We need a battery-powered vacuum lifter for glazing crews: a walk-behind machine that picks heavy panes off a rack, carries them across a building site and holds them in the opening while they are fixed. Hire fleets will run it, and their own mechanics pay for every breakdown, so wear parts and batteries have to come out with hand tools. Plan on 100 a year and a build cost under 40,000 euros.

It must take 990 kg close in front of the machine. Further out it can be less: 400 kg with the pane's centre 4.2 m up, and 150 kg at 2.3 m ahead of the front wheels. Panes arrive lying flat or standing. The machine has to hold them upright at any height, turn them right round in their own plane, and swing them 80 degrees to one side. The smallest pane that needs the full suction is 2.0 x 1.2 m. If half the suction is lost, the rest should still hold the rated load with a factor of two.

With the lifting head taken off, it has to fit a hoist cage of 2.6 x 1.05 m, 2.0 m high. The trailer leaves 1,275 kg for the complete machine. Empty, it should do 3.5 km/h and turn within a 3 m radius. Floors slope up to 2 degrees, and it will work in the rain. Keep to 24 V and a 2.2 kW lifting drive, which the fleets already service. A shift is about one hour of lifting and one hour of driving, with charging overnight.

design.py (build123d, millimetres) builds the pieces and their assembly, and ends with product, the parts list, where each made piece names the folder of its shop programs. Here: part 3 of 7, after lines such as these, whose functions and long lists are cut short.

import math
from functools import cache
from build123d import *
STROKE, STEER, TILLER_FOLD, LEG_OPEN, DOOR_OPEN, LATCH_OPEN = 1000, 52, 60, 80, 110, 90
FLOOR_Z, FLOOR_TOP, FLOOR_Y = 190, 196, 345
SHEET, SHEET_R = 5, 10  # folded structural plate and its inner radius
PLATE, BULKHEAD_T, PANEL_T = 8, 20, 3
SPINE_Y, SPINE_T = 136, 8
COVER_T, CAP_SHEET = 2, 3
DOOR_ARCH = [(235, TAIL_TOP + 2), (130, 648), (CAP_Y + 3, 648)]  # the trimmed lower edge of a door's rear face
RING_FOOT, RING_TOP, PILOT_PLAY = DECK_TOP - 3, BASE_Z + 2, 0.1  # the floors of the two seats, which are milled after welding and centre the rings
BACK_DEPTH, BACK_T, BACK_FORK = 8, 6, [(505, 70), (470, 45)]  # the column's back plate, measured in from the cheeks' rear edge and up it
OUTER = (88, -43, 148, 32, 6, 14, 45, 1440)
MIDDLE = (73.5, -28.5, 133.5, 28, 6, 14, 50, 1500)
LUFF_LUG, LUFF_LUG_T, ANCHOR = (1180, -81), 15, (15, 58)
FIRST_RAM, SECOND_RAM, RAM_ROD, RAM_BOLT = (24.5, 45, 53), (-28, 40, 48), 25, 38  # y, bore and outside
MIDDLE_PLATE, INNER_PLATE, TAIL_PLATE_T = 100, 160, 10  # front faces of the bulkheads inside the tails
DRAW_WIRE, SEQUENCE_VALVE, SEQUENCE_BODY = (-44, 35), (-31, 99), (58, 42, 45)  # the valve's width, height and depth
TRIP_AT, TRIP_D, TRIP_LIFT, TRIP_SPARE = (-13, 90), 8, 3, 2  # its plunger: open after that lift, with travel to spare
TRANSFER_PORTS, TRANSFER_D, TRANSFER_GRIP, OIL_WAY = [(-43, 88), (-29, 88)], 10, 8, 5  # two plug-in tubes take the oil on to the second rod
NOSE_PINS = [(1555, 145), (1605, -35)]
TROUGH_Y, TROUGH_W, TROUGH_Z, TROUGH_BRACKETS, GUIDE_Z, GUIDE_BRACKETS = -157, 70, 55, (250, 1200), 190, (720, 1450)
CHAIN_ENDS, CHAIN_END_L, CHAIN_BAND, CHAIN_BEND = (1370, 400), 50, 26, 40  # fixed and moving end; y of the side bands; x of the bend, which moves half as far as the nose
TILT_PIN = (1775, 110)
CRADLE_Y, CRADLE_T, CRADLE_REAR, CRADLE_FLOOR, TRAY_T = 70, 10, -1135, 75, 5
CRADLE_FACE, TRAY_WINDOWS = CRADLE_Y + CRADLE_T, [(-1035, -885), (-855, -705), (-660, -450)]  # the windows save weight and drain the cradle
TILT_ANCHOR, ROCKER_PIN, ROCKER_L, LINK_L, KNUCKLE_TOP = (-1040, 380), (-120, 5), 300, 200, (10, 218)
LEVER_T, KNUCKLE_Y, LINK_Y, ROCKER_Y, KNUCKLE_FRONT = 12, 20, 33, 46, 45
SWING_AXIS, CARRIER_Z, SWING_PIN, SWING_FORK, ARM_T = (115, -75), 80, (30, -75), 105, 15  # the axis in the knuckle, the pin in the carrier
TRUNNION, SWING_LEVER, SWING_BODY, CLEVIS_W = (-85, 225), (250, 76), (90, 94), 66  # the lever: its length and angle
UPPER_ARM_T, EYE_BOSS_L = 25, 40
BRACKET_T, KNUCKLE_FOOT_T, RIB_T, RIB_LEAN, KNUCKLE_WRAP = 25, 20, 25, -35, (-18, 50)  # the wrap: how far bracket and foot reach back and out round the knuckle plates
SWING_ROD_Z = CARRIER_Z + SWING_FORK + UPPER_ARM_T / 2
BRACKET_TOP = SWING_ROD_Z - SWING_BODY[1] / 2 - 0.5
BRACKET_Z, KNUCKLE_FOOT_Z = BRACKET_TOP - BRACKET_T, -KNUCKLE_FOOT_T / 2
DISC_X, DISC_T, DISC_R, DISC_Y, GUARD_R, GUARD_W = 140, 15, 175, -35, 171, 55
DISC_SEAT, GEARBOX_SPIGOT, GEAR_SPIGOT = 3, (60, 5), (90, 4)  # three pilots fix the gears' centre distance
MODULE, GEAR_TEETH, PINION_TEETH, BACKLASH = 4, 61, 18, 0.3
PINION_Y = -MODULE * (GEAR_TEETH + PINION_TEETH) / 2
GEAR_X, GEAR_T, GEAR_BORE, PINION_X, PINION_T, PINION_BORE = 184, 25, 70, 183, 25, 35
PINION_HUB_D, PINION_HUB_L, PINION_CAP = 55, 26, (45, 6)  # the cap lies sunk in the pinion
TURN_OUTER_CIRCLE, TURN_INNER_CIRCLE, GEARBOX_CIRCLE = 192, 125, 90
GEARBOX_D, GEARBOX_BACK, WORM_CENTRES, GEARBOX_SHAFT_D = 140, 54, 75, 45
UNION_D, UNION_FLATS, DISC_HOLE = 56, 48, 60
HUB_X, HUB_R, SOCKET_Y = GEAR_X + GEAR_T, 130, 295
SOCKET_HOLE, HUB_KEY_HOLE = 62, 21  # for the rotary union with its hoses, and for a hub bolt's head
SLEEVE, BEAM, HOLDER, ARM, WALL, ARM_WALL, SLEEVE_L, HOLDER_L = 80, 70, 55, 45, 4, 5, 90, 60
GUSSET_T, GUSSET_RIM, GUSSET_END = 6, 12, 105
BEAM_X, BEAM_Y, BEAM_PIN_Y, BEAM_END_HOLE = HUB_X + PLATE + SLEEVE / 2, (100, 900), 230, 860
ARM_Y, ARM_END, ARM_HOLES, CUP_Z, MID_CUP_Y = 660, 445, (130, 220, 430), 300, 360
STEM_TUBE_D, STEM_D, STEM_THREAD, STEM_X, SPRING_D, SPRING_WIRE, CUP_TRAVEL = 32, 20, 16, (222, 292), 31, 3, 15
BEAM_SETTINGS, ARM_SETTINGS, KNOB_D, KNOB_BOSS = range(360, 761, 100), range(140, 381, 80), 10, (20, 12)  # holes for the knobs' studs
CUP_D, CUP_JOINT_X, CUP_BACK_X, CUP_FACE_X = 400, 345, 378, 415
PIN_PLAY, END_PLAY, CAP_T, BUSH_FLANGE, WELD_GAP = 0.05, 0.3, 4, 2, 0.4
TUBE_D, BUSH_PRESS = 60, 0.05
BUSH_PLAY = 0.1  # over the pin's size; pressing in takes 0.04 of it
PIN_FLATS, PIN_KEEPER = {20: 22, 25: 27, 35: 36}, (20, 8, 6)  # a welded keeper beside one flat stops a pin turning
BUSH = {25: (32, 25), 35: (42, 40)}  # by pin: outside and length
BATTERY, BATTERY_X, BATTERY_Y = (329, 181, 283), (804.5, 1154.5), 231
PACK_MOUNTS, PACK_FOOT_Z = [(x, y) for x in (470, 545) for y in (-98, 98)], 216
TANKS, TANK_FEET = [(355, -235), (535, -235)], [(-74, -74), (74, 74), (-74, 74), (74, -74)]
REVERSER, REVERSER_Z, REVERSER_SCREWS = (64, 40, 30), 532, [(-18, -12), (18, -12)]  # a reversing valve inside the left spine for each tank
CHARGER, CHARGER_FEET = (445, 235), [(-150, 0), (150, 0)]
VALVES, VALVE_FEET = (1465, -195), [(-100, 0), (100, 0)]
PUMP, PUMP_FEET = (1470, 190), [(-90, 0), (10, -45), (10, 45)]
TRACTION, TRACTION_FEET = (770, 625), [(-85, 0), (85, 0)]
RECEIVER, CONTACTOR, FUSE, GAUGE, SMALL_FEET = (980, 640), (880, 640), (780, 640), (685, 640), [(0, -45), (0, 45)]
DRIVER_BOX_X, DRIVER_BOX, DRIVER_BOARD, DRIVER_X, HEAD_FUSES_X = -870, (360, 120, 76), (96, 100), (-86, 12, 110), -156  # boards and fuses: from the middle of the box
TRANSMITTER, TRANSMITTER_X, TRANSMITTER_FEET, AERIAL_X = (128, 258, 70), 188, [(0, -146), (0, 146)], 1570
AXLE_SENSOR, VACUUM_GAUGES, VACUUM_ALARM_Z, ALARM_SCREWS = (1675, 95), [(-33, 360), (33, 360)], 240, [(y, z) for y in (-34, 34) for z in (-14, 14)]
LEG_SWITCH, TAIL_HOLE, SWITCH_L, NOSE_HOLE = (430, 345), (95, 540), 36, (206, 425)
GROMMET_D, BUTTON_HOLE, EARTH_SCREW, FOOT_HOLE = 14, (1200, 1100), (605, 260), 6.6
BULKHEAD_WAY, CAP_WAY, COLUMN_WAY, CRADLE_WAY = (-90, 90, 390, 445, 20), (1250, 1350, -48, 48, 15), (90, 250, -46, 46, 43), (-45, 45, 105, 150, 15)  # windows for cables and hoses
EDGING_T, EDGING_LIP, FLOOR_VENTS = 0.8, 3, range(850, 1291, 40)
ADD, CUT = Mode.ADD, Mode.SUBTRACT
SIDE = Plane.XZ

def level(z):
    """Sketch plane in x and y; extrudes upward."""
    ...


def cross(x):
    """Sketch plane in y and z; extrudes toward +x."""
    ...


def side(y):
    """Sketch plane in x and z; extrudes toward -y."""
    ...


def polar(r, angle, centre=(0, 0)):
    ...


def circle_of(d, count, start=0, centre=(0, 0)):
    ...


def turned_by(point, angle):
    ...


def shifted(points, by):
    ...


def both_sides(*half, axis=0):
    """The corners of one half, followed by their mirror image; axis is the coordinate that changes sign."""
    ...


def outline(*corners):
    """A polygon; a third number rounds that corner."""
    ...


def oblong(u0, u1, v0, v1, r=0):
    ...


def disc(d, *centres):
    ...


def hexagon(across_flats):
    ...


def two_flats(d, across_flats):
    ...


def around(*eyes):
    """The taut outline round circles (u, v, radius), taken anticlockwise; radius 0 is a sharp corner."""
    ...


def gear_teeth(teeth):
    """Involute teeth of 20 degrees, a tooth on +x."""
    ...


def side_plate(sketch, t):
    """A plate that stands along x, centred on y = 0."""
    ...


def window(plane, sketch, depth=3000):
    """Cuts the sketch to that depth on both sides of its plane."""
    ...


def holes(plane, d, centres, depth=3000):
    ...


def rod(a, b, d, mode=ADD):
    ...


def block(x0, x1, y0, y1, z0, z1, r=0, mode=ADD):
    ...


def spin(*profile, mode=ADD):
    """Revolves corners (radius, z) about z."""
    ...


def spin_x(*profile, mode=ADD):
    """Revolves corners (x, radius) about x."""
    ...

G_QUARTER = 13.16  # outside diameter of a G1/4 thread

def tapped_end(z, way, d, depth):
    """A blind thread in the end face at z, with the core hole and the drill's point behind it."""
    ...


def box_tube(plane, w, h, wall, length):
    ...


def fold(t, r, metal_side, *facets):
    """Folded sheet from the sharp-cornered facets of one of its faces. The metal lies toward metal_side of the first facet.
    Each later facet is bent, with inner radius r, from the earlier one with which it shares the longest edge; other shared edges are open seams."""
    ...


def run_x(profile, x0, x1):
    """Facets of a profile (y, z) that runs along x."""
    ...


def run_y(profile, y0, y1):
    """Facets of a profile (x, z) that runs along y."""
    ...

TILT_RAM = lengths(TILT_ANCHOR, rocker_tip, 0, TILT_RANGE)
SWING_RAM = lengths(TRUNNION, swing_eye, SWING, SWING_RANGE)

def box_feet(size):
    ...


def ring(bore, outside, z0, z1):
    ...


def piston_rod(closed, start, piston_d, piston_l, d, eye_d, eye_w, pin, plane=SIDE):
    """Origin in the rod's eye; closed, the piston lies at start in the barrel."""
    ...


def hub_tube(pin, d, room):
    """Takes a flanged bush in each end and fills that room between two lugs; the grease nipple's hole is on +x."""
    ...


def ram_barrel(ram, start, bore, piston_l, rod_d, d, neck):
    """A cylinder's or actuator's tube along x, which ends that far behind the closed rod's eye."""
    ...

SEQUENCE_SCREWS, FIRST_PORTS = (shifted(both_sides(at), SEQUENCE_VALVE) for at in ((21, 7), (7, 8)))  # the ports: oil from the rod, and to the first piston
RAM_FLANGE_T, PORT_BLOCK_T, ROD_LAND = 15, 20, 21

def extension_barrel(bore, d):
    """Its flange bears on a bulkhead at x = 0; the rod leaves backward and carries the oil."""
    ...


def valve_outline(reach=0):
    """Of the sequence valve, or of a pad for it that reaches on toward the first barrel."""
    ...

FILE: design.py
def make_second_barrel():
    with BuildPart() as p:
        extension_barrel(*SECOND_RAM[1:])
        holes(cross(-RAM_FLANGE_T), 5, [(DRAW_WIRE[0] - SECOND_RAM[0], DRAW_WIRE[1] - ANCHOR[1])], 12)
    return p.part


def piston_corners(start, bore):
    return [(start + STROKE, RAM_ROD / 2), (start + STROKE, bore / 2), (start + STROKE + 40, bore / 2), (start + STROKE + 40, 0)]


ROD_BLOCK, VALVE_Z, SENSOR_Z, ROD_SCREW_Y = -36, 46, 12, 10  # the block on the first rod's eye: its rear face, and its two rows of screws


def make_first_rod():
    with BuildPart() as p:
        spin_x((18, 0), (18, RAM_ROD / 2), *piston_corners(MIDDLE_PLATE - TAIL_PLATE_T + 30 - ANCHOR[0], FIRST_RAM[1]))
        rod((0, -18, 0), (0, 18, 0), 52)
        block(ROD_BLOCK, 0, -18, 18, 0, 62)
        holes(SIDE, 35 + PIN_PLAY, [(0, 0)])
        holes(cross(ROD_BLOCK), 6, [at for z in (VALVE_Z, SENSOR_Z) for at in both_sides((ROD_SCREW_Y, z))], 16)
    return p.part


def make_second_rod():
    stud, land = -TAIL_PLATE_T - 27, ROD_LAND / 2
    with BuildPart() as p:  # its nut clamps the port block between the shoulder and the middle tail
        spin_x((stud, 0), (stud, 10), (1, 10), (1, land), (PORT_BLOCK_T, land), (PORT_BLOCK_T, RAM_ROD / 2), *piston_corners(INNER_PLATE - TAIL_PLATE_T + 30 - MIDDLE_PLATE, SECOND_RAM[1]))
    return p.part


def make_port_block():
    """A banjo on the second rod; it goes on once the barrel's bolts are in."""
    ports = shifted(TRANSFER_PORTS, (-SECOND_RAM[0], -ANCHOR[1]))
    with BuildPart() as p:
        extrude(cross(0) * around((0, 0, 17), *[(*at, TRANSFER_D / 2 + 3) for at in ports[::-1]]), PORT_BLOCK_T)
        holes(cross(0), ROD_LAND + PIN_PLAY, [(0, 0)])
        holes(cross(0), TRANSFER_D, ports, TRANSFER_GRIP)
        holes(cross(0), OIL_WAY, ports, PORT_BLOCK_T - 4)
    return p.part


ROD_SCREWS, VALVE_PORT_Y, VALVE_T, SENSOR_T = [(FIRST_RAM[0] + y, 0) for y in (-ROD_SCREW_Y, ROD_SCREW_Y)], 50, 26, 40
ELBOW_OUT, ELBOW_DROP, ELBOW_LEAN = 36, 60, 12


def make_holding_valve():
    with BuildPart() as p:
        block(-VALVE_T, 0, -65, 65, -15, 15)
        rod((-VALVE_T / 2, -80, 0), (-VALVE_T / 2, 80, 0), 18)
        for hand in (-1, 1):
            extrude(side(hand * 90 + 10) * Pos(-VALVE_T / 2, 0) * hexagon(17), 20)  # the caps of its two cartridges
        holes(cross(-VALVE_T), G_QUARTER, both_sides((VALVE_PORT_Y, 0)), 12)
        holes(cross(0), 6.6, ROD_SCREWS)
    return p.part


def make_hose_elbow():
    """Screws in along z; its ferrule points along x."""
    nut, ferrule = 14, 32
    with BuildPart() as p:
        rod((0, 0, -10), (0, 0, 0), G_QUARTER)
        extrude(hexagon(19), nut)
        with BuildLine(SIDE) as path:
            FilletPolyline((0, nut), (0, ELBOW_OUT), (ELBOW_DROP - ferrule, ELBOW_OUT), radius=16)
        sweep(level(nut) * disc(11), path.line)
        rod((ELBOW_DROP - ferrule, 0, ELBOW_OUT), (ELBOW_DROP, 0, ELBOW_OUT), 18)
    return p.part


def make_boom_sensor():
    """Its reel pays a wire out through the boom to the inner section's tail."""
    with BuildPart() as p:
        extrude(cross(0) * oblong(-72, 72, -43, 17, 5), -SENSOR_T)
        holes(cross(0), 6.6, ROD_SCREWS)
        holes(cross(0), 4, [(DRAW_WIRE[0], DRAW_WIRE[1] - ANCHOR[1] - SENSOR_Z)], 6)
    return p.part


def make_wire_anchor():
    with BuildPart() as p:
        rod((0, 0, -8), (0, 0, 0), 5)
        extrude(hexagon(8), 12)
    return p.part


TRIP_REACH, TRIP_COLLAR = INNER_PLATE - MIDDLE_PLATE, (12, 12, 6)  # from the valve to the second barrel's flange at home; the collar's diameter, depth in the valve and length


def make_sequence_valve():
    """Both pistons get their oil through it, and both rod sides are joined straight through the pad.
    Going out, the first piston is fed freely; the cartridge opens to the second only at 265 bar, when the first stands at its end, and then stays open without loss.
    Coming in, the second piston drains freely; the first one's oil is shut in until the second barrel comes home and pushes the plunger."""
    depth, (collar, sunk, length) = SEQUENCE_BODY[2], TRIP_COLLAR
    with BuildPart() as p:
        extrude(cross(0) * valve_outline(), -depth)
        extrude(cross(-depth) * Pos(*SEQUENCE_VALVE) * hexagon(19), -14)  # the cartridge
        holes(cross(0), 6.6, SEQUENCE_SCREWS)
        holes(cross(0), OIL_WAY, FIRST_PORTS + TRANSFER_PORTS, 12)
        holes(cross(0), TRIP_D + 0.05, [TRIP_AT], sunk)
        rod((TRIP_LIFT - sunk, *TRIP_AT), (-sunk - length - TRIP_SPARE, *TRIP_AT), collar + 0.1, CUT)
    return p.part


def make_trip_plunger():
    """Origin at its tip."""
    (collar, sunk, length), r = TRIP_COLLAR, TRIP_D / 2
    front = -TRIP_REACH - sunk
    with BuildPart() as p:
        spin_x((front - length, 0), (front - length, collar / 2), (front, collar / 2), (front, r), (-1, r), (0, r - 1), (0, 0))
    return p.part


def make_transfer_tube():
    r, length = (TRANSFER_D - PIN_PLAY) / 2, TAIL_PLATE_T + 2 * TRANSFER_GRIP
    with BuildPart() as p:
        spin((OIL_WAY / 2, 0), (r - 0.5, 0), (r, 0.5), (r, length - 0.5), (r - 0.5, length), (OIL_WAY / 2, length))
    return p.part


CHAIN_END_SCREWS = both_sides((0, CHAIN_BAND), axis=1)


def make_chain_end():
    with BuildPart() as p:
        block(-CHAIN_END_L / 2, CHAIN_END_L / 2, -CHAIN_BAND - 5, CHAIN_BAND + 5, 0, 24, 2)
        block(-CHAIN_END_L, CHAIN_END_L, 5 - CHAIN_BAND, CHAIN_BAND - 5, 3, 24, mode=CUT)
        holes(Plane.XY, 5, CHAIN_END_SCREWS, 12)
    return p.part


TROUGH_SCREWS, GUIDE_SCREWS = ([(x, TROUGH_Y) for x in brackets] for brackets in (TROUGH_BRACKETS, GUIDE_BRACKETS))


def channel(z, rise, x0, x1):
    y0, y1 = TROUGH_Y - TROUGH_W / 2, TROUGH_Y + TROUGH_W / 2
    fold(COVER_T, COVER_T, (0, 0, rise), *run_x([(y0, z), (y1, z), (y1, z + rise)], x0, x1), *run_x([(y0, z), (y0, z + rise)], x0, x1))


def make_chain_trough():
    with BuildPart() as p:
        channel(TROUGH_Z, 45, 70, OUTER[7] - 40)
        holes(Plane.XY, 5.5, TROUGH_SCREWS + shifted(CHAIN_END_SCREWS, (CHAIN_ENDS[0], TROUGH_Y)))
    return p.part


def chain_bracket(wall, hole):
    with BuildPart() as p:
        extrude(outline((-25, -wall), (-18, TROUGH_Y - 22, 8), (18, TROUGH_Y - 22, 8), (25, -wall)), SHEET)
        holes(Plane.XY, hole, [(0, TROUGH_Y)])
    return p.part


def make_trough_bracket():
    return chain_bracket(OUTER[0], 5.5)


def make_line_clamp():
    with BuildPart() as p:  # holds the lines under a bracket, or on the cradle's cheek
        extrude(cross(-9) * oblong(-26, 28, -22, 0, 3), 18)
        window(cross(0), oblong(-19, 22, -CLAMP_SLOT - 5.5, 5.5 - CLAMP_SLOT, 3))
        holes(Plane.XY, 5, [(0, 0)], 7)
    return p.part


def make_chain_guide():
    with BuildPart() as p:
        channel(GUIDE_Z, -32, 200, MIDDLE[7])
        holes(Plane.XY, 5.5, GUIDE_SCREWS + shifted(CHAIN_END_SCREWS, (CHAIN_ENDS[1], TROUGH_Y)))
        window(Plane.XY, oblong(430, 560, TROUGH_Y - 24, TROUGH_Y + 24, 12))  # the lines leave for the cradle
    return p.part


def make_guide_bracket():
    return chain_bracket(CRADLE_FACE, 5)


# ---------------------------------------------------------------- cradle and tilt linkage (from the tilt pin)
CRADLE_PINS = shifted(NOSE_PINS, (-TILT_PIN[0], -TILT_PIN[1]))
HEAD_LAMP = (-800, 190)
CHEEK_CLAMPS, CLAMP_SLOT = [(-350, 132, -15), (-72, -36, 5)], 12  # place and slope of the clamps that take the lines past the tilt pin; from their mounting face to the slot's middle


def make_cradle_cheek():
    with BuildPart() as p:
        side_plate(outline((CRADLE_REAR, CRADLE_FLOOR, 10), (-520, CRADLE_FLOOR, 60), (-420, 48, 60), (-262, 48, 20), (-262, -50, 30), (-200, -170, 25), (-138, -170, 25), (-100, -75, 40), (38, -40, 34),
                           (38, 38, 34), (-125, 55, 40), (-255, 168, 60), (-600, 265, 80), (-870, 285, 50), (-965, 430, 30), (CRADLE_REAR, 430, 25)), CRADLE_T)
        holes(SIDE, 25, [(0, 0), ROCKER_PIN, TILT_ANCHOR, *CRADLE_PINS])
        window(SIDE, outline((-400, 115, 14), (-400, 155, 14), (-590, 215, 14), (-700, 222, 14), (-700, 115, 14)))
        window(SIDE, outline((-900, 165, 14), (-900, 240, 14), (-1085, 300, 14), (-1085, 165, 14)))
        holes(SIDE, 5.5, shifted(both_sides((0, 25), axis=1), HEAD_LAMP) + [at[:2] for at in CHEEK_CLAMPS])
        holes(SIDE, 10, [HEAD_LAMP])
    return p.part


def make_cradle_back():
    top = 410
    with BuildPart() as p:
        extrude(cross(CRADLE_REAR + 10) * oblong(-CRADLE_Y, CRADLE_Y, CRADLE_FLOOR + TRAY_T + 4, top), SHEET)
        holes(cross(0), 24, [(y, top + 3) for y, _ in VACUUM_GAUGES])
        window(cross(0), oblong(*CRADLE_WAY))  # the head's cable and hoses enter here
        holes(cross(0), G_QUARTER, VACUUM_GAUGES)
        holes(cross(0), 5.5, shifted(ALARM_SCREWS, (0, VACUUM_ALARM_Z)))
    return p.part


def make_cradle_tray():
    with BuildPart() as p:  # carries the driver box
        block(CRADLE_REAR + 10, -420, -CRADLE_Y, CRADLE_Y, CRADLE_FLOOR + 4, CRADLE_FLOOR + 4 + TRAY_T)
        holes(Plane.XY, 6, shifted(box_feet(DRIVER_BOX), (DRIVER_BOX_X, 0)))
        for x0, x1 in TRAY_WINDOWS:
            window(Plane.XY, oblong(x0, x1, -38, 38, 20))
    return p.part


TRAY_TOP = CRADLE_FLOOR + 4 + TRAY_T


def make_cradle_tie():
    with BuildPart() as p:
        block(-138, -130, -CRADLE_Y, CRADLE_Y, -105, -38)
    return p.part


GAUGE_STEM, ALARM_T = 30, 30


def make_vacuum_gauge():
    """The cups' hose runs through its stem."""
    with BuildPart() as p:
        spin((0, -GAUGE_STEM), (5.5, -GAUGE_STEM), (5.5, -12), (G_QUARTER / 2, -12), (G_QUARTER / 2, 0), (22, 0), (22, 20), (25, 20), (25, 28, 2), (21, 28), (21, 25), (0, 25))
    return p.part


def make_vacuum_alarm():
    with BuildPart() as p:
        block(-45, 45, -25, 25, 0, ALARM_T, 5)
        spin((0, ALARM_T), (15, ALARM_T), (14, ALARM_T + 4), (3, ALARM_T + 4), (3, ALARM_T + 1), (0, ALARM_T + 1))  # sounder
        holes(Plane.XY, 5, ALARM_SCREWS, 12)
    return p.part

def make_vacuum_lamp():
    with BuildPart() as p:
        block(-18, 18, -40, 40, 0, 26, 10)
        holes(Plane.XY, 5, both_sides((0, 25), axis=1), 12)
    return p.part


def make_tilt_actuator():
    with BuildPart() as p:
        rod((0, END_PLAY - CRADLE_Y, 0), (0, CRADLE_Y - END_PLAY, 0), 50)
        block(10, 40, -30, 30, -20, 20)
        extrude(cross(36) * around((0, -82, 44), (0, 0, 44)), 60)  # reducer and brake
        rod((96, 0, -82), (300, 0, -82), 80)  # motor
        ram_barrel(TILT_RAM, 106, 56, 40, 40, 70, 50)
        holes(SIDE, 25 + PIN_PLAY, [(0, 0)])
    return p.part


def make_tilt_rod():
    return piston_rod(TILT_RAM[0], 106, 56, 40, 40, 54, 52, 25)


def make_head_tube():
    return hub_tube(25, TUBE_D, 2 * CRADLE_Y)


def make_rocker_arm():
    with BuildPart() as p:
        side_plate(oblong(0, ROCKER_L, -21, 21), LEVER_T)  # slim, to lean back past the boom's nose
        for d, x in ((80, 0), (54, ROCKER_L)):
            side_plate(disc(d, (x, 0)), LEVER_T)
        holes(SIDE, TUBE_D + WELD_GAP, [(0, 0)])
        holes(SIDE, 25, [(ROCKER_L, 0)])
    return p.part


def make_link_plate():
    with BuildPart() as p:
        side_plate(around((0, 0, 29), (LINK_L, 0, 29)), LEVER_T)
        holes(SIDE, BUSH[25][0], [(0, 0)])
        holes(SIDE, 25, [(LINK_L, 0)])
    return p.part


def make_link_web():
    with BuildPart() as p:
        block(60, LINK_L - 70, LEVER_T / 2 - LINK_Y, LINK_Y - LEVER_T / 2, -4, 4)
    return p.part


def plain_bush(pin, length):
    r, bore, half = (BUSH[pin][0] + BUSH_PRESS) / 2, (pin + BUSH_PLAY) / 2, length / 2
    with BuildPart() as p:
        spin((bore, -half), (r - 0.4, -half), (r, 1 - half), (r, half), (bore, half))
    return p.part


def make_link_bush():
    return plain_bush(25, LEVER_T)


def make_eye_bush():
    return plain_bush(35, EYE_BOSS_L)


KNUCKLE_CORNER, SWING_EYE_R = (KNUCKLE_FRONT, KNUCKLE_Y + LEVER_T / 2), 42
RIB_SPAN, RIB_TOP, TOP_PLATE_Z = (-230, 70), -105, SWING_ROD_Z + SWING_BODY[1] / 2 + 0.5  # along the rib, from the knuckle's corner
WEB_H, REAR_WEB_X = BRACKET_TOP - KNUCKLE_FOOT_Z, -10


def on_rib(along, out=0):
    return shifted([turned_by((along, out), RIB_LEAN)], KNUCKLE_CORNER)[0]


def make_knuckle_plate():
    with BuildPart() as p:
        side_plate(around((0, 0, 42), (KNUCKLE_FRONT, KNUCKLE_FOOT_Z - PLATE, 0), (KNUCKLE_FRONT, BRACKET_TOP + 25, 0), (*KNUCKLE_TOP, 28)), LEVER_T)
        holes(SIDE, TUBE_D + WELD_GAP, [(0, 0)])
        holes(SIDE, BUSH[25][0], [KNUCKLE_TOP])
    return p.part


def make_knuckle_web():
    with BuildPart() as p:  # two of them close the knuckle into a box
        block(-LEVER_T / 2, LEVER_T / 2, LEVER_T / 2 - KNUCKLE_Y, KNUCKLE_Y - LEVER_T / 2, 0, WEB_H)
    return p.part


def make_swing_tube():
    return hub_tube(35, TUBE_D, 2 * SWING_FORK)


def fork_round_knuckle():
    """The notch that slides over the knuckle's box, and the hole for the swing tube."""
    half = KNUCKLE_CORNER[1] + WELD_GAP / 2
    window(Plane.XY, oblong(-KNUCKLE_FRONT, KNUCKLE_FRONT, -half, half))
    holes(Plane.XY, TUBE_D + WELD_GAP, [SWING_AXIS])


def make_swing_bracket():
    (rear, out), nose = KNUCKLE_WRAP, (*on_rib(RIB_SPAN[1] + 4, RIB_T + 8), 0)
    heel = on_rib((rear - KNUCKLE_FRONT) / math.cos(math.radians(RIB_LEAN)))
    with BuildPart() as p:
        extrude(level(BRACKET_Z) * around((*KNUCKLE_CORNER, 0), (KNUCKLE_FRONT, -out, 0), (*SWING_AXIS, SWING_EYE_R), nose), BRACKET_T)
        extrude(level(BRACKET_Z) * around((*on_rib(RIB_SPAN[0]), 0), (*on_rib(RIB_SPAN[1]), 0), nose, (*on_rib(-30, 85), 0), (*TRUNNION, 38)), BRACKET_T)
        extrude(level(BRACKET_Z) * outline(heel, (rear, -out), (KNUCKLE_FRONT, -out), nose[:2]), BRACKET_T)
        fork_round_knuckle()
        holes(Plane.XY, BUSH[25][0], [TRUNNION])
    return p.part


def make_swing_rib():
    (rear, front), low = RIB_SPAN, CARRIER_Z + SWING_FORK - 2
    with BuildPart() as p:  # it stays under the carrier's arm
        side_plate(outline((rear, BRACKET_TOP), (front, BRACKET_TOP), (front, BRACKET_TOP + 10), (front - 45, low, 30), (-36, low, 50), (RIB_TOP, TOP_PLATE_Z), (rear, TOP_PLATE_Z)), RIB_T)
    return p.part


def make_trunnion_plate():
    with BuildPart() as p:
        extrude(level(TOP_PLATE_Z) * around((*on_rib(RIB_SPAN[0]), 0), (*on_rib(RIB_TOP - PLATE), 0), (*on_rib(RIB_TOP - PLATE, RIB_T), 0), (*TRUNNION, 38)), ARM_T)
        holes(Plane.XY, BUSH[25][0], [TRUNNION])
    return p.part


def make_knuckle_foot():
    rear, out = TUBE_D / 2, KNUCKLE_WRAP[1]
    with BuildPart() as p:  # its two prongs end on the head tube
        block(rear, KNUCKLE_FRONT, -out, out, KNUCKLE_FOOT_Z, KNUCKLE_FOOT_Z + KNUCKLE_FOOT_T)
        extrude(level(KNUCKLE_FOOT_Z) * around((KNUCKLE_FRONT, out, 0), (KNUCKLE_FRONT, -out, 0), (*SWING_AXIS, SWING_EYE_R), (KNUCKLE_FRONT + 20, out, 0)), KNUCKLE_FOOT_T)
        fork_round_knuckle()
    return p.part


SWING_NUT, SWING_BODY_R = -520, 16  # where the ball nut lies when the actuator is closed


def make_swing_actuator():
    """Origin between its two tapped trunnion holes."""
    (closed, _, opened), (w, h) = SWING_RAM, SWING_BODY
    with BuildPart() as p:
        extrude(cross(SWING_NUT - 30) * oblong(-w / 2, w / 2, -h / 2, h / 2, SWING_BODY_R), 70 - SWING_NUT)
        rod((SWING_NUT, 0, 0), (SWING_NUT + 35 + opened - closed, 0, 0), 56.1, CUT)
        rod((-100, 0, 0), (40, 0, 0), 36.1, CUT)
        for hand in (-1, 1):
            holes(level(hand * h / 2), 20, [(0, 0)], 28)
    return p.part


CABLE_TIES, TIED = (-160, -470), [(-5, 8), (3, 5)]  # along the actuator; the cables under it: y and diameter


def make_cable_tie():
    (y, z), (cable_y, d), r = (v / 2 - SWING_BODY_R for v in SWING_BODY), TIED[0], SWING_BODY_R

    def girth(out):
        return around((y, z, r + out), (-y, z, r + out), (-y, -z, r + out), (cable_y, -z - r - d / 2, d / 2 + out), (y, -z, r + out))

    with BuildPart() as p:
        extrude(cross(0) * girth(1.6), 4, both=True)
        block(-6, 6, y + r, y + r + 8, -5, 5, 1)  # its head
        window(cross(0), girth(0))
    return p.part


def make_swing_rod():
    """Origin in its clevis."""
    nut = SWING_NUT - SWING_RAM[0]
    with BuildPart() as p:
        spin_x((nut, 0), (nut, 28), (nut + 35, 28), (nut + 35, 18), (-68, 18), (-68, 0))
        extrude(around((0, 0, 34), (-74, 20, 0), (-74, -20, 0)), CLEVIS_W / 2, both=True)
        block(-10, 10, PIN_FLATS[35] / 2 + 0.2, 26, 0, CLEVIS_W / 2 + 5)  # keeps the pin from turning
        window(Plane.XY, oblong(-60, 40, -40, 40), EYE_BOSS_L / 2 + END_PLAY)
        holes(Plane.XY, 35, [(0, 0)])
    return p.part


def shoulder_screw(length):
    """z = 0 at its shoulder."""
    with BuildPart() as p:
        spin((0, -27), (9, -27), (10, -26), (10, 0), (12.48, 0), (12.48, length), (18, length), (18, length + 18), (0, length + 18))
        window(level(length + 18), hexagon(12), 10)
    return p.part


def make_trunnion_screw():
    return shoulder_screw(16)


def make_long_trunnion_screw():
    return shoulder_screw(30)


# ---------------------------------------------------------------- carrier and rotation drive (x along the axis of rotation)
TURN_OUTER_BOLTS, TURN_INNER_BOLTS = circle_of(TURN_OUTER_CIRCLE, 8, 22.5), circle_of(TURN_INNER_CIRCLE, 6)
GEARBOX_BOLTS = circle_of(GEARBOX_CIRCLE, 6, 30, (PINION_Y, 0))
UNION_BOLTS, DISC_FACE, TURN_RING_D = [(0, -40), (0, 40)], DISC_X + DISC_T, 220
TURN_RING_X = DISC_FACE - DISC_SEAT


SWING_EYE = polar(*SWING_LEVER, SWING_PIN)


def make_lower_arm():
    with BuildPart() as p:
        extrude(level(-SWING_FORK - ARM_T) * around((*SWING_PIN, SWING_EYE_R), (DISC_X, -130, 0), (DISC_X, 50, 0)), ARM_T)
        holes(Plane.XY, 35, [SWING_PIN])
    return p.part


def make_upper_arm():
    with BuildPart() as p:
        extrude(level(SWING_FORK) * around((*SWING_PIN, SWING_EYE_R), (DISC_X, -150, 0), (DISC_X, SWING_EYE[1] - 25, 0), (*SWING_EYE, SWING_EYE_R)), UPPER_ARM_T)
        window(Plane.XY, Pos(*SWING_PIN) * Rot(0, 0, SWING_LEVER[1]) * around((70, 68, 32), (SWING_LEVER[0] - 78, 55, 55)))  # room for the knuckle and the clevis at full swing
        holes(Plane.XY, 35, [SWING_PIN])
        holes(Plane.XY, TUBE_D + WELD_GAP, [SWING_EYE])
    return p.part


def make_eye_boss():
    r, half = BUSH[35][0] / 2, EYE_BOSS_L / 2
    with BuildPart() as p:
        spin(*both_sides((r, half - 0.5), (r + 0.5, half), (TUBE_D / 2, half), axis=1))
    return p.part


def make_drive_disc(milled=True):
    with BuildPart() as p:
        extrude(cross(DISC_X) * disc(2 * DISC_R, (DISC_Y, 0)), DISC_T)
        holes(cross(0), DISC_HOLE, [(0, 0)])
        holes(cross(0), GEARBOX_SPIGOT[0] - (0 if milled else 4), [(PINION_Y, 0)])
        holes(cross(0), 11, TURN_OUTER_BOLTS)
        holes(cross(0), 9, GEARBOX_BOLTS)
        holes(cross(0), 6, UNION_BOLTS)
        if milled:
            holes(cross(DISC_FACE), TURN_RING_D + PILOT_PLAY / 2, [(0, 0)], DISC_SEAT)
    return p.part


def make_gear_guard():
    with BuildPart() as p:  # rolled from strip
        extrude(cross(DISC_FACE) * disc(2 * (GUARD_R + COVER_T), (DISC_Y, 0)), GUARD_W)
        holes(cross(0), 2 * GUARD_R, [(DISC_Y, 0)])
    return p.part


GUARD_POSTS, GUARD_POST_D = [polar(GUARD_R - 12, angle, (DISC_Y, 0)) for angle in (95, 150, 210, 265)], 12


def make_guard_post():
    with BuildPart() as p:
        extrude(disc(GUARD_POST_D), GUARD_W)
        tapped_end(GUARD_W, -1, 5, 12)
    return p.part


def make_gear_cover():
    with BuildPart() as p:  # a crescent over the pinion, round the hub
        extrude(cross(DISC_FACE + GUARD_W) * disc(2 * (GUARD_R + COVER_T), (DISC_Y, 0)), COVER_T)
        holes(cross(0), 2 * HUB_R + 6, [(0, 0)])
        window(cross(0), oblong(120, DISC_R, -DISC_R, DISC_R))
        holes(cross(0), 5.5, GUARD_POSTS)
    return p.part


def make_turn_outer_ring():
    x = TURN_RING_X
    with BuildPart() as p:
        spin_x((x, 80.05), (x + 10, 80.05), (x + 16, 86.05), (x + 22, 80.05), (x + 30, 80.05), (x + 30, TURN_RING_D / 2), (x + 0.5, TURN_RING_D / 2), (x, TURN_RING_D / 2 - 0.5))
        holes(cross(x), 10, TURN_OUTER_BOLTS, 22)
    return p.part


def make_turn_inner_ring():
    x = TURN_RING_X
    with BuildPart() as p:
        spin_x((x + 2, GEAR_SPIGOT[0] / 2), (GEAR_X, GEAR_SPIGOT[0] / 2), (GEAR_X, 79.95), (x + 22, 79.95), (x + 16, 85.95), (x + 10, 79.95), (x + 2, 79.95))
        holes(cross(GEAR_X), 12, TURN_INNER_BOLTS, 22)
    return p.part


def gear_spigot():
    """Enters the bore of the ring that turns."""
    r, low = (GEAR_SPIGOT[0] - PIN_PLAY) / 2, -GEAR_SPIGOT[1]
    spin((0, low), (r - 0.5, low), (r, low + 0.5), (r, 0), (0, 0))
    holes(Plane.XY, GEAR_BORE, [(0, 0)])


GEAR_HOLE, GEAR_HOLES = 25, circle_of(180, 12, 15)  # they save weight


def make_ring_gear():
    with BuildPart() as p:
        extrude(gear_teeth(GEAR_TEETH), GEAR_T)
        gear_spigot()
        holes(Plane.XY, 13, TURN_INNER_BOLTS)
        holes(Plane.XY, GEAR_HOLE, GEAR_HOLES)
    return p.part


def ring_gear_blank():
    with BuildPart() as p:
        extrude(disc(MODULE * (GEAR_TEETH + 2)), GEAR_T)
        gear_spigot()
    return p.part


KEY_W, KEY_TOP = 10, 20.8  # DIN 6885 key for a 35 mm shaft
PINION_SEAT, CAP_RECESS = PINION_T - PINION_CAP[1], PINION_CAP[0] + 1


def make_pinion():
    with BuildPart() as p:
        extrude(gear_teeth(PINION_TEETH), PINION_T)
        extrude(disc(PINION_HUB_D), -PINION_HUB_L)
        holes(Plane.XY, PINION_BORE, [(0, 0)])
        holes(level(PINION_T), CAP_RECESS, [(0, 0)], PINION_CAP[1])
        window(Plane.XY, oblong(0, KEY_TOP, -KEY_W / 2, KEY_W / 2))
    return p.part


def pinion_blank(stock):
    """As turned, with that much left in the bore for grinding."""
    r, bore, hub, recess = MODULE * (PINION_TEETH + 2) / 2, PINION_BORE / 2 - stock, PINION_HUB_D / 2, CAP_RECESS / 2
    with BuildPart() as p:
        spin((bore, -PINION_HUB_L), (hub, -PINION_HUB_L), (hub, 0), (r, 0), (r, PINION_T), (recess, PINION_T), (recess, PINION_SEAT), (bore, PINION_SEAT))
    return p.part


def make_pinion_cap():
    d, t = PINION_CAP
    with BuildPart() as p:
        spin((4.5, 0), (d / 2, 0), (d / 2, t), (8.96, t), (4.5, t - 4.46))
    return p.part


MOTOR_AT, MOTOR_TOP, MOTOR_END, TERMINAL_BOX = (98, PINION_Y - WORM_CENTRES), -110, -335, (-76, -215, -140)  # the box: its outer face, bottom and top


def make_worm_gearbox():
    (x, y), wheel, r = MOTOR_AT, (PINION_Y, 0), GEARBOX_D / 2
    with BuildPart() as p:
        revolve(Pos(0, PINION_Y) * outline((GEARBOX_BACK, 0), (DISC_X, 0), (DISC_X, r), (GEARBOX_BACK + 16, r, 6), (GEARBOX_BACK, r - 16)), Axis((0, *wheel), (1, 0, 0)))
        rod((GEARBOX_BACK - 6, *wheel), (GEARBOX_BACK, *wheel), 60)  # the bearing's cover and its screws
        holes(cross(GEARBOX_BACK - 6), 30, [wheel], 3)
        extrude(cross(GEARBOX_BACK) * disc(10, *circle_of(86, 6, 30, wheel)), -4)
        block(x - 32, x + 32, y - 34, y + 30, -80, 66, 12)  # the worm's housing, its end cap and the motor's flange
        rod((x, y, MOTOR_TOP), (x, y, 72), 52)
        rod((x, y, MOTOR_TOP), (x, y, MOTOR_TOP + 12), 96)
        rod((DISC_X, *wheel), (DISC_X + GEARBOX_SPIGOT[1], *wheel), GEARBOX_SPIGOT[0] - PIN_PLAY)
        rod((70, *wheel), (DISC_FACE, *wheel), GEARBOX_SHAFT_D + 0.1, CUT)
        rod((70, *wheel), (90, *wheel), GEARBOX_SHAFT_D + 10, CUT)
        holes(cross(DISC_X), 8, GEARBOX_BOLTS, 18)
    return p.part


def make_rotation_motor():
    out, low, top = TERMINAL_BOX
    with BuildPart() as p:
        spin((0, MOTOR_TOP), (48, MOTOR_TOP), (48, MOTOR_TOP - 10), (42, MOTOR_TOP - 10), (42, MOTOR_END + 25), (44, MOTOR_END + 25), (44, MOTOR_END, 6), (0, MOTOR_END))
        block(-26, 26, out, 0, low, top, 5)
    return p.part


def make_gearbox_shaft():
    """z forward from the back of the pinion's teeth."""
    back, r, seat = 70.1 - PINION_X, GEARBOX_SHAFT_D / 2, PINION_BORE / 2 - 0.01
    with BuildPart() as p:
        spin((0, back), (r + 4, back), (r + 4, back + 19.8), (r, back + 19.8), (r, -PINION_HUB_L), (seat, -PINION_HUB_L), (seat, PINION_SEAT), (0, PINION_SEAT))
        block(0, KEY_TOP - 0.3, 0.01 - KEY_W / 2, KEY_W / 2 - 0.01, 2 - PINION_HUB_L, PINION_SEAT - 2)
        holes(level(PINION_SEAT), 8, [(0, 0)], 20)
    return p.part


def make_union_stator():
    with BuildPart() as p:
        rod((88, 0, 0), (DISC_X, 0, 0), 62)
        extrude(cross(DISC_X - 6) * oblong(-14, 14, -49, 49, 9), 6)
        for z in (-12, 12):
            rod((105, 26, z), (105, 42, z), 12)
        rod((96, 0, 0), (DISC_X, 0, 0), 40.1, CUT)
        rod((96, 0, 0), (106, 0, 0), 46, CUT)
        holes(cross(0), 6.6, UNION_BOLTS)
    return p.part


UNION_PORTS, UNION_END = circle_of(32, 6), HUB_X + 40


def make_union_rotor():
    with BuildPart() as p:  # two passages, three outlets each
        spin_x((96.1, 0), (96.1, 22.5), (105.9, 22.5), (105.9, 20), (DISC_X + 1, 20), (DISC_X + 1, UNION_D / 2), (HUB_X, UNION_D / 2), (HUB_X, 0))
        extrude(cross(HUB_X) * two_flats(UNION_D, UNION_FLATS), UNION_END - HUB_X)
        extrude(cross(UNION_END) * disc(11, *UNION_PORTS), 14)
    return p.part


# ---------------------------------------------------------------- cup frame
HUB_FRONT, HUB_TAB, BEAM_PIN_HOLE = BEAM_X + SLEEVE / 2, 120, 20.25
SOCKET_BOLTS = both_sides((TURN_INNER_CIRCLE / 2, 0))  # the two hub bolts that lie behind the socket
SLEEVE_X, HOLDER_X = BEAM_X - 1, BEAM_X - 2  # the knobs draw each sleeve against the front of its tube


def make_hub_disc():
    with BuildPart() as p:
        extrude(cross(HUB_X) * disc(2 * HUB_R), PLATE)
        window(cross(0), two_flats(UNION_D + 0.3, UNION_FLATS + 0.3))
        holes(cross(0), 13, TURN_INNER_BOLTS)
    return p.part


def make_hub_cross():
    half = [(SOCKET_Y, 34), (115, 34), (70, 52), (45, 85), (45, HUB_TAB)]
    face = both_sides(*both_sides(*half[::-1], axis=1))
    tabs = [run_y([(HUB_FRONT, z), (HUB_X + PLATE, z)], -45, 45)[0] for z in (-HUB_TAB, HUB_TAB)]
    with BuildPart() as p:
        fold(4, 8, (1, 0, 0), [(HUB_FRONT, y, z) for y, z in face], *tabs)
        window(cross(0), oblong(-38, 38, -34, 34, 20))
        holes(cross(0), HUB_KEY_HOLE, TURN_INNER_BOLTS)
        holes(Plane.XY, 18, [(BEAM_X - 5, 0)])
    return p.part


def make_hub_socket():
    with BuildPart() as p:  # one tube right across the hub, with a beam in each end
        box_tube(side(SOCKET_Y), SLEEVE, SLEEVE, WALL, 2 * SOCKET_Y)
        holes(Plane.XY, BEAM_PIN_HOLE, both_sides((0, BEAM_PIN_Y), axis=1))
        holes(cross(0), SOCKET_HOLE, [(0, 0)])
        holes(cross(0), HUB_KEY_HOLE, SOCKET_BOLTS)
    return p.part


def make_beam():
    with BuildPart() as p:
        box_tube(side(BEAM_Y[1]), BEAM, BEAM, WALL, BEAM_Y[1] - BEAM_Y[0])
        holes(Plane.XY, BEAM_PIN_HOLE, [(0, BEAM_PIN_Y)])
        holes(Plane.XY, KNOB_D + 0.5, [(0, BEAM_END_HOLE)])  # for the knob that stops the sleeves
        holes(cross(-BEAM / 2), KNOB_D + 0.5, [(y, 0) for y in BEAM_SETTINGS], WALL + 1)
    return p.part


def sleeve(w, length):
    """Slides along y; its star knob enters from -x."""
    with BuildPart() as p:
        box_tube(side(length / 2), w, w, WALL, length)
        holes(cross(-w / 2), KNOB_D + 0.5, [(0, 0)], WALL + 1)
    return p.part


def make_beam_sleeve():
    return sleeve(SLEEVE, SLEEVE_L)


def make_holder_sleeve():
    return sleeve(HOLDER, HOLDER_L)


def make_knob_boss():
    return ring(KNOB_D, KNOB_BOSS[0], 0, KNOB_BOSS[1])


def make_cross_arm():
    with BuildPart() as p:
        box_tube(level(SLEEVE / 2), ARM, ARM, ARM_WALL, ARM_END - SLEEVE / 2)
        holes(SIDE, 8.5, [(0, z) for z in ARM_HOLES])
        holes(cross(-ARM / 2), KNOB_D + 0.5, [(0, z) for z in ARM_SETTINGS], ARM_WALL + 1)
    return p.part


def make_arm_plug():
    with BuildPart() as p:
        extrude(oblong(-ARM / 2, ARM / 2, -ARM / 2, ARM / 2, 2 * ARM_WALL), 3)
        extrude(oblong(ARM_WALL - ARM / 2, ARM / 2 - ARM_WALL, ARM_WALL - ARM / 2, ARM / 2 - ARM_WALL, ARM_WALL), -9)
    return p.part


def make_arm_gusset():
    """Girds the sleeve and lies against both cross arms, so that their moment passes by the sleeve's face."""
    half, rim = (SLEEVE + WELD_GAP) / 2, SLEEVE / 2 + GUSSET_RIM
    with BuildPart() as p:
        side_plate(outline(*both_sides(*both_sides((10, GUSSET_END, 6), (rim, rim, 30), axis=1))), GUSSET_T)
        window(SIDE, oblong(-half, half, -half, half, 2 * WALL))
    return p.part


def make_stem_tube():
    """Its spigot guides the spring and ends the cup's travel."""
    r, shoulder, end, spigot = STEM_D / 2 + 0.1, STEM_X[1] - STEM_X[0], CUP_JOINT_X - CUP_TRAVEL - STEM_X[0], SPRING_D / 2 - SPRING_WIRE - 0.3
    with BuildPart() as p:
        spin((r, 0), (STEM_TUBE_D / 2, 0), (STEM_TUBE_D / 2, shoulder), (spigot, shoulder), (spigot, end - 0.5), (spigot - 0.5, end), (r, end))
    return p.part


def make_cup_stem():
    """z forward from the back of the stem tube."""
    r, thread, shoulder = (STEM_D - 0.1) / 2, STEM_THREAD / 2, CUP_JOINT_X - STEM_X[0]
    with BuildPart() as p:
        spin((0, -10), (14, -10), (15, -9), (15, 0), (r, 0), (r, shoulder), (thread, shoulder), (thread, shoulder + 20), (thread - 1, shoulder + 21), (0, shoulder + 21))
    return p.part


def make_stem_spring():
    return ring(SPRING_D - 2 * SPRING_WIRE, SPRING_D, 0, CUP_JOINT_X - STEM_X[1])


CUP_NIPPLE, CUP_BORE, CUP_SCREWS, CUP_FLANGE_X = (0, 85), 5.5, circle_of(68, 4, 45), CUP_BACK_X - 5


def make_cup_plate():
    with BuildPart() as p:
        spin_x((CUP_BACK_X, 0), (CUP_BACK_X, 172), (CUP_BACK_X + 8, 172), (CUP_BACK_X + 8, 0))
        rod((CUP_BACK_X - 24, *CUP_NIPPLE), (CUP_BACK_X, *CUP_NIPPLE), 14)
        holes(cross(0), 6, CUP_SCREWS)
        holes(cross(0), CUP_BORE, [CUP_NIPPLE])
    return p.part


def make_cup_seal():
    x, r = CUP_BACK_X, CUP_D / 2
    with BuildPart() as p:
        spin_x((x - 3, 172), (x - 3, 184, 6), (x + 16, 188), (CUP_FACE_X - 3, r), (CUP_FACE_X, r - 2), (x + 22, 170), (x + 14, 160), (x + 14, 0), (x + 8, 0), (x + 8, 172))
        for k in range(4):
            extrude(cross(x + 14) * (Rot(0, 0, 45 * k + 22.5) * oblong(-158, 158, -4, 4)), 6)
        holes(cross(0), CUP_BORE, [CUP_NIPPLE])
    return p.part


def make_cup_joint():
    r = STEM_THREAD / 2
    with BuildPart() as p:
        spin_x((CUP_JOINT_X + 4, r), (CUP_JOINT_X + 4, r + 0.2), (CUP_JOINT_X, r + 0.2), (CUP_JOINT_X, 16), (CUP_JOINT_X + 12, 16), (CUP_JOINT_X + 14, 24), (CUP_FLANGE_X, 26), (CUP_FLANGE_X, 42),
               (CUP_BACK_X, 42), (CUP_BACK_X, 0), (CUP_JOINT_X + 24, 0), (CUP_JOINT_X + 24, r))
        holes(cross(0), 6.6, CUP_SCREWS)
    return p.part


def star_knob(stud):
    """The stud passes the tube's rear wall and bears on its front wall; the tip is at z = 0."""
    with BuildPart() as p:
        spin((0, 0), (KNOB_D / 2, 0), (KNOB_D / 2, stud), (10, stud), (11, stud + 12), (0, stud + 12))
        extrude(level(stud + 12) * disc(46), 12)
        holes(level(stud + 18), 14, circle_of(50, 5), 6)
    return p.part


def make_star_knob():
    return star_knob(70)


LONG_STUD = 90


def make_long_star_knob():
    return star_knob(LONG_STUD)


# ---------------------------------------------------------------- under the covers
def footed(feet, d, t=4, margin=12, z=0):
    """A bought unit's mounting flange, with its holes."""
    us, vs = zip(*feet)
    block(min(us) - margin, max(us) + margin, min(vs) - margin, max(vs) + margin, z, z + t, 5)
    holes(Plane.XY, d, feet)


PLUS_POST, MINUS_POST, POST_H = (-120, 45), (120, 45), 16


def make_battery():
    length, width, height = BATTERY
    with BuildPart() as p:
        block(-length / 2, length / 2, -width / 2, width / 2, 0, height, 8)
        for d, at in ((19.5, PLUS_POST), (17.9, MINUS_POST)):  # posts to EN 50342: a lug fits only its own pole
            extrude(level(height) * disc(d, at), POST_H)
        extrude(level(height) * disc(26, *[(x, -25) for x in range(-100, 101, 40)]), 6)
    return p.part


def make_battery_tray():
    """Two batteries drop into its notches, against the spine."""
    (front, rear), half = BATTERY_X, BATTERY[0] / 2 + 0.5
    notch, finger, back = BATTERY_Y + BATTERY[1] / 2 + 0.5, BATTERY_Y + 12, FLOOR_Y - 12
    with BuildPart() as p:
        extrude(level(-3) * oblong(front - half - 14, rear + half + 14, SPINE_Y + SPINE_T / 2 + 1, back), 6)
        window(Plane.XY, outline((front - half, 0), (rear + half, 0), (rear + half, notch, 4), (rear - half, notch, 4), (rear - half, finger), (front + half, finger), (front + half, notch, 4), (front - half, notch, 4)))
    return p.part


def make_battery_clamp():
    with BuildPart() as p:
        block(-30, 30, -70, 70, 0, SHEET, 6)
        holes(Plane.XY, 9, [(0, 0)])
    return p.part


def make_power_pack():
    z = 305
    with BuildPart() as p:
        footed(PACK_MOUNTS, 9, z=PACK_FOOT_Z)
        block(500, 570, -55, 55, PACK_FOOT_Z + 4, z + 55)  # pump block with relief valve and filter
        rod((290, 0, z), (500, 0, z), 125)  # motor
        rod((570, 0, z), (805, 0, z), 170)  # tank
        rod((740, 0, z), (740, 0, z + 105), 45)
        for at in ((520, -25), (550, 25)):
            rod((*at, z), (*at, z + 72), 20)
        for x in (320, 360):
            rod((x, 0, z), (x, 0, z + 78), 12)
    return p.part


def make_rubber_mount():
    with BuildPart() as p:
        spin((0, -18), (4, -18), (4, 0), (15, 0), (15, PACK_FOOT_Z - FLOOR_TOP), (4, PACK_FOOT_Z - FLOOR_TOP), (4, 36), (0, 36))
    return p.part


VALVE_SECTIONS = (-60, -20, 20, 60)


def make_valve_block():
    with BuildPart() as p:
        footed(VALVE_FEET, FOOT_HOLE, 6, 14)
        block(-82, 82, -35, 35, 6, 70)
        for x in VALVE_SECTIONS:
            rod((x, -78, 45), (x, 78, 45), 36)  # solenoids
            extrude(level(70) * disc(18, (x, -18), (x, 18)), 14)
    return p.part


PUMP_PORTS, PUMP_PORT_Z = (-52, -28), (92, 66)  # one head for each circuit: inlet above, outlet below


def make_vacuum_pump():
    with BuildPart() as p:
        footed(PUMP_FEET, FOOT_HOLE, 6)
        block(-70, -10, -32, 32, 6, 80, 6)
        rod((-10, 0, 45), (110, 0, 45), 70)
        block(-78, -2, -38, 38, 80, 104, 12)  # diaphragm head
        for x in PUMP_PORTS:
            for z in PUMP_PORT_Z:
                rod((x, -52, z), (x, 0, z), 12)
    return p.part


TANK_H, TANK_PORTS = 250, [(-35, -15), (35, -15), (0, 38)]  # switch, release valve, check valve


def make_vacuum_tank():
    with BuildPart() as p:
        footed(TANK_FEET, FOOT_HOLE, 6)
        spin((0, 6), (75, 6), (75, TANK_H, 22), (0, TANK_H))
        spin((0, 8), (73, 8), (73, TANK_H - 14, 20), (0, TANK_H - 14), mode=CUT)
        holes(level(TANK_H), G_QUARTER, TANK_PORTS, 15)
    return p.part


def make_vacuum_switch():
    with BuildPart() as p:
        spin((0, -11), (G_QUARTER / 2, -11), (G_QUARTER / 2, 0), (9, 0), (9, 12), (15, 12), (15, 48), (0, 48))
        block(-9, 9, -24, 24, 48, 70)
    return p.part


def make_release_valve():
    with BuildPart() as p:
        spin((0, -11), (G_QUARTER / 2, -11), (G_QUARTER / 2, 0), (9, 0), (9, 8), (0, 8))
        block(-17, 17, -17, 17, 8, 42, 3)
        extrude(level(42) * hexagon(32), 26)  # coil
        rod((0, -30, 25), (0, 30, 25), 12)  # to the cups, and from the reversing valve's blow-off port
    return p.part


def make_check_valve():
    with BuildPart() as p:
        spin((0, -11), (G_QUARTER / 2, -11), (G_QUARTER / 2, 0), (9, 0), (9, 8), (0, 8))
        extrude(level(8) * hexagon(22), 26)
        rod((0, 0, 25), (0, 22, 25), 12)
    return p.part


REVERSER_PITCH, REVERSER_INLETS, BARB_L, COIL_H = TANK_PORTS[1][0] - TANK_PORTS[2][0], (10, -10), 12, 26
REVERSERS = [(x + REVERSER_PITCH / 2, REVERSER_Z) for x, _ in TANKS]
REVERSER_HOLES = [hole for at in REVERSERS for hole in shifted(REVERSER_SCREWS, at)]


def make_reversing_valve():
    """At rest the pump draws from the tank and exhausts through the silencer. Switched, together with the release valve, it draws through the silencer's filter and blows into the cups.
    Its back lies on y = 0."""
    (x, z), depth = (v / 2 for v in REVERSER[:2]), REVERSER[2]
    with BuildPart() as p:
        extrude(SIDE * oblong(-x, x, -z, z, 3), -depth)
        extrude(side(depth) * hexagon(32), -COIL_H)
        for v in REVERSER_INLETS:  # to the pump's inlet, and from its outlet
            rod((x, depth / 2, v), (x + BARB_L, depth / 2, v), 12)
        extrude(level(-z) * disc(12, *both_sides((REVERSER_PITCH / 2, depth / 2))), -BARB_L)  # from the check valve, and to the release valve
        holes(cross(-x), G_QUARTER, [(depth / 2, 0)], 12)  # open to the air
        holes(SIDE, 6, REVERSER_SCREWS, 12)
    return p.part


def make_silencer():
    with BuildPart() as p:
        spin((4, -9), (G_QUARTER / 2, -9), (G_QUARTER / 2, 0), (8, 0), (8, 30, 3), (0, 30), (0, 27), (4, 27))
        extrude(hexagon(17), 5)
        holes(Plane.XY, 8, [(0, 0)], 6)
    return p.part


def make_grommet():
    r = GROMMET_D / 2
    with BuildPart() as p:
        spin(*both_sides((3.25, PLATE / 2 + 2), (r + 1.5, PLATE / 2 + 2), (r + 1.5, PLATE / 2), (r, PLATE / 2), axis=1))
    return p.part


def make_edging(way, t):
    """Lines a window in a plate that lies from z = 0 to t, so that cables and hoses don't chafe."""
    u0, u1, v0, v1, r = way

    def grown(by):
        return oblong(u0 - by, u1 + by, v0 - by, v1 + by, r + by)

    with BuildPart() as p:
        extrude(level(-EDGING_T) * grown(EDGING_LIP), EDGING_T)
        extrude(grown(0), t)
        extrude(level(t) * grown(EDGING_LIP), EDGING_T)
        window(Plane.XY, grown(-EDGING_T))
    return p.part


def edge_trim(edge, inward, t):
    """Edging on an open edge, through these corners, of a plate that lies from z = 0 to t; inward points into the plate."""
    def strip(inside):
        return outline(*shifted(edge, [inside * v for v in inward]), *shifted(edge, [-2 * EDGING_T * v for v in inward])[::-1])

    extrude(level(-EDGING_T) * strip(2 * EDGING_LIP), EDGING_T)
    extrude(strip(0), t)
    extrude(level(t) * strip(2 * EDGING_LIP), EDGING_T)


def make_fork_edging():
    with BuildPart() as p:
        edge_trim(both_sides(*BACK_FORK, axis=1), (-1, 0), BACK_T)
    return p.part


def make_door_trim():
    with BuildPart() as p:
        edge_trim(DOOR_ARCH, (0, 1), COVER_T)
    return p.part


def make_proximity_switch():
    """Its sensing face is at z = 0.5."""
    with BuildPart() as p:
        spin((0, 0.5), (9, 0.5), (9, SWITCH_L - 6), (6, SWITCH_L - 6), (6, SWITCH_L), (0, SWITCH_L))
    return p.part


def make_cable_gland():
    with BuildPart() as p:
        spin((0, -8), (8, -8), (8, 0), (9, 0), (9, 20, 4), (0, 20))
        extrude(hexagon(20), 12)
        holes(Plane.XY, 10.2, [(0, 0)])
    return p.part


def make_charger():
    with BuildPart() as p:
        footed(CHARGER_FEET, FOOT_HOLE, 6)
        block(-135, 135, -70, 70, 6, 110, 8)
        for y in range(-60, 61, 20):
            block(-120, 120, y - 2, y + 2, 110, 128)
    return p.part

MOTOR_POSTS = range(-60, 61, 24)  # pump + and -, travel motor 1 and 2, battery + and -


def make_traction_controller():
    with BuildPart() as p:
        footed(TRACTION_FEET, FOOT_HOLE, 6)
        block(-72, 72, -55, 55, 0, 52, 6)
        extrude(level(52) * disc(14, *[(x, -35) for x in MOTOR_POSTS]), 12)
    return p.part


def small_unit(w, h, height, posts=()):
    with BuildPart() as p:
        footed(SMALL_FEET, FOOT_HOLE, 6, 9)
        block(-w / 2, w / 2, -h / 2, h / 2, 0, height, 5)
        if posts:
            extrude(level(height) * disc(14, *posts), 14)
    return p.part


def make_receiver():
    return small_unit(110, 70, 45)


def make_contactor():
    return small_unit(60, 64, 75, [(-16, 0), (16, 0)])


def make_fuse_box():
    with BuildPart() as p:
        add(small_unit(70, 70, 35, [(0, -22), (0, 22)]))
        block(-22, 22, -6, 6, 35, 58, 4)  # the isolator's handle, behind the hatch
    return p.part


def make_battery_gauge():
    return small_unit(56, 56, 50)


def make_axle_sensor():
    return small_unit(30, 64, 16)


def make_transmitter_holder():
    depth, width, _ = TRANSMITTER
    with BuildPart() as p:
        footed(TRANSMITTER_FEET, FOOT_HOLE, 6, 9)
        block(-depth / 2 - 4, depth / 2 + 4, -width / 2 - 4, width / 2 + 4, 0, 40, 16)
        block(-depth / 2 - 0.3, depth / 2 + 0.3, -width / 2 - 0.3, width / 2 + 0.3, 6, 40, 12, CUT)
    return p.part


def make_transmitter():
    depth, width, height = TRANSMITTER
    with BuildPart() as p:
        block(-depth / 2, depth / 2, -width / 2, width / 2, 0, height, 12)
        extrude(level(height) * disc(14, *[(10, y) for y in range(-100, 101, 40)]), 30)  # a lever for each axis
        extrude(level(height) * disc(16, (-35, -105), (-35, -70), (-35, 105)), 8)  # suction, and release by both hands
        extrude(level(height) * disc(32, (-25, 0)), 18)  # stop
    return p.part
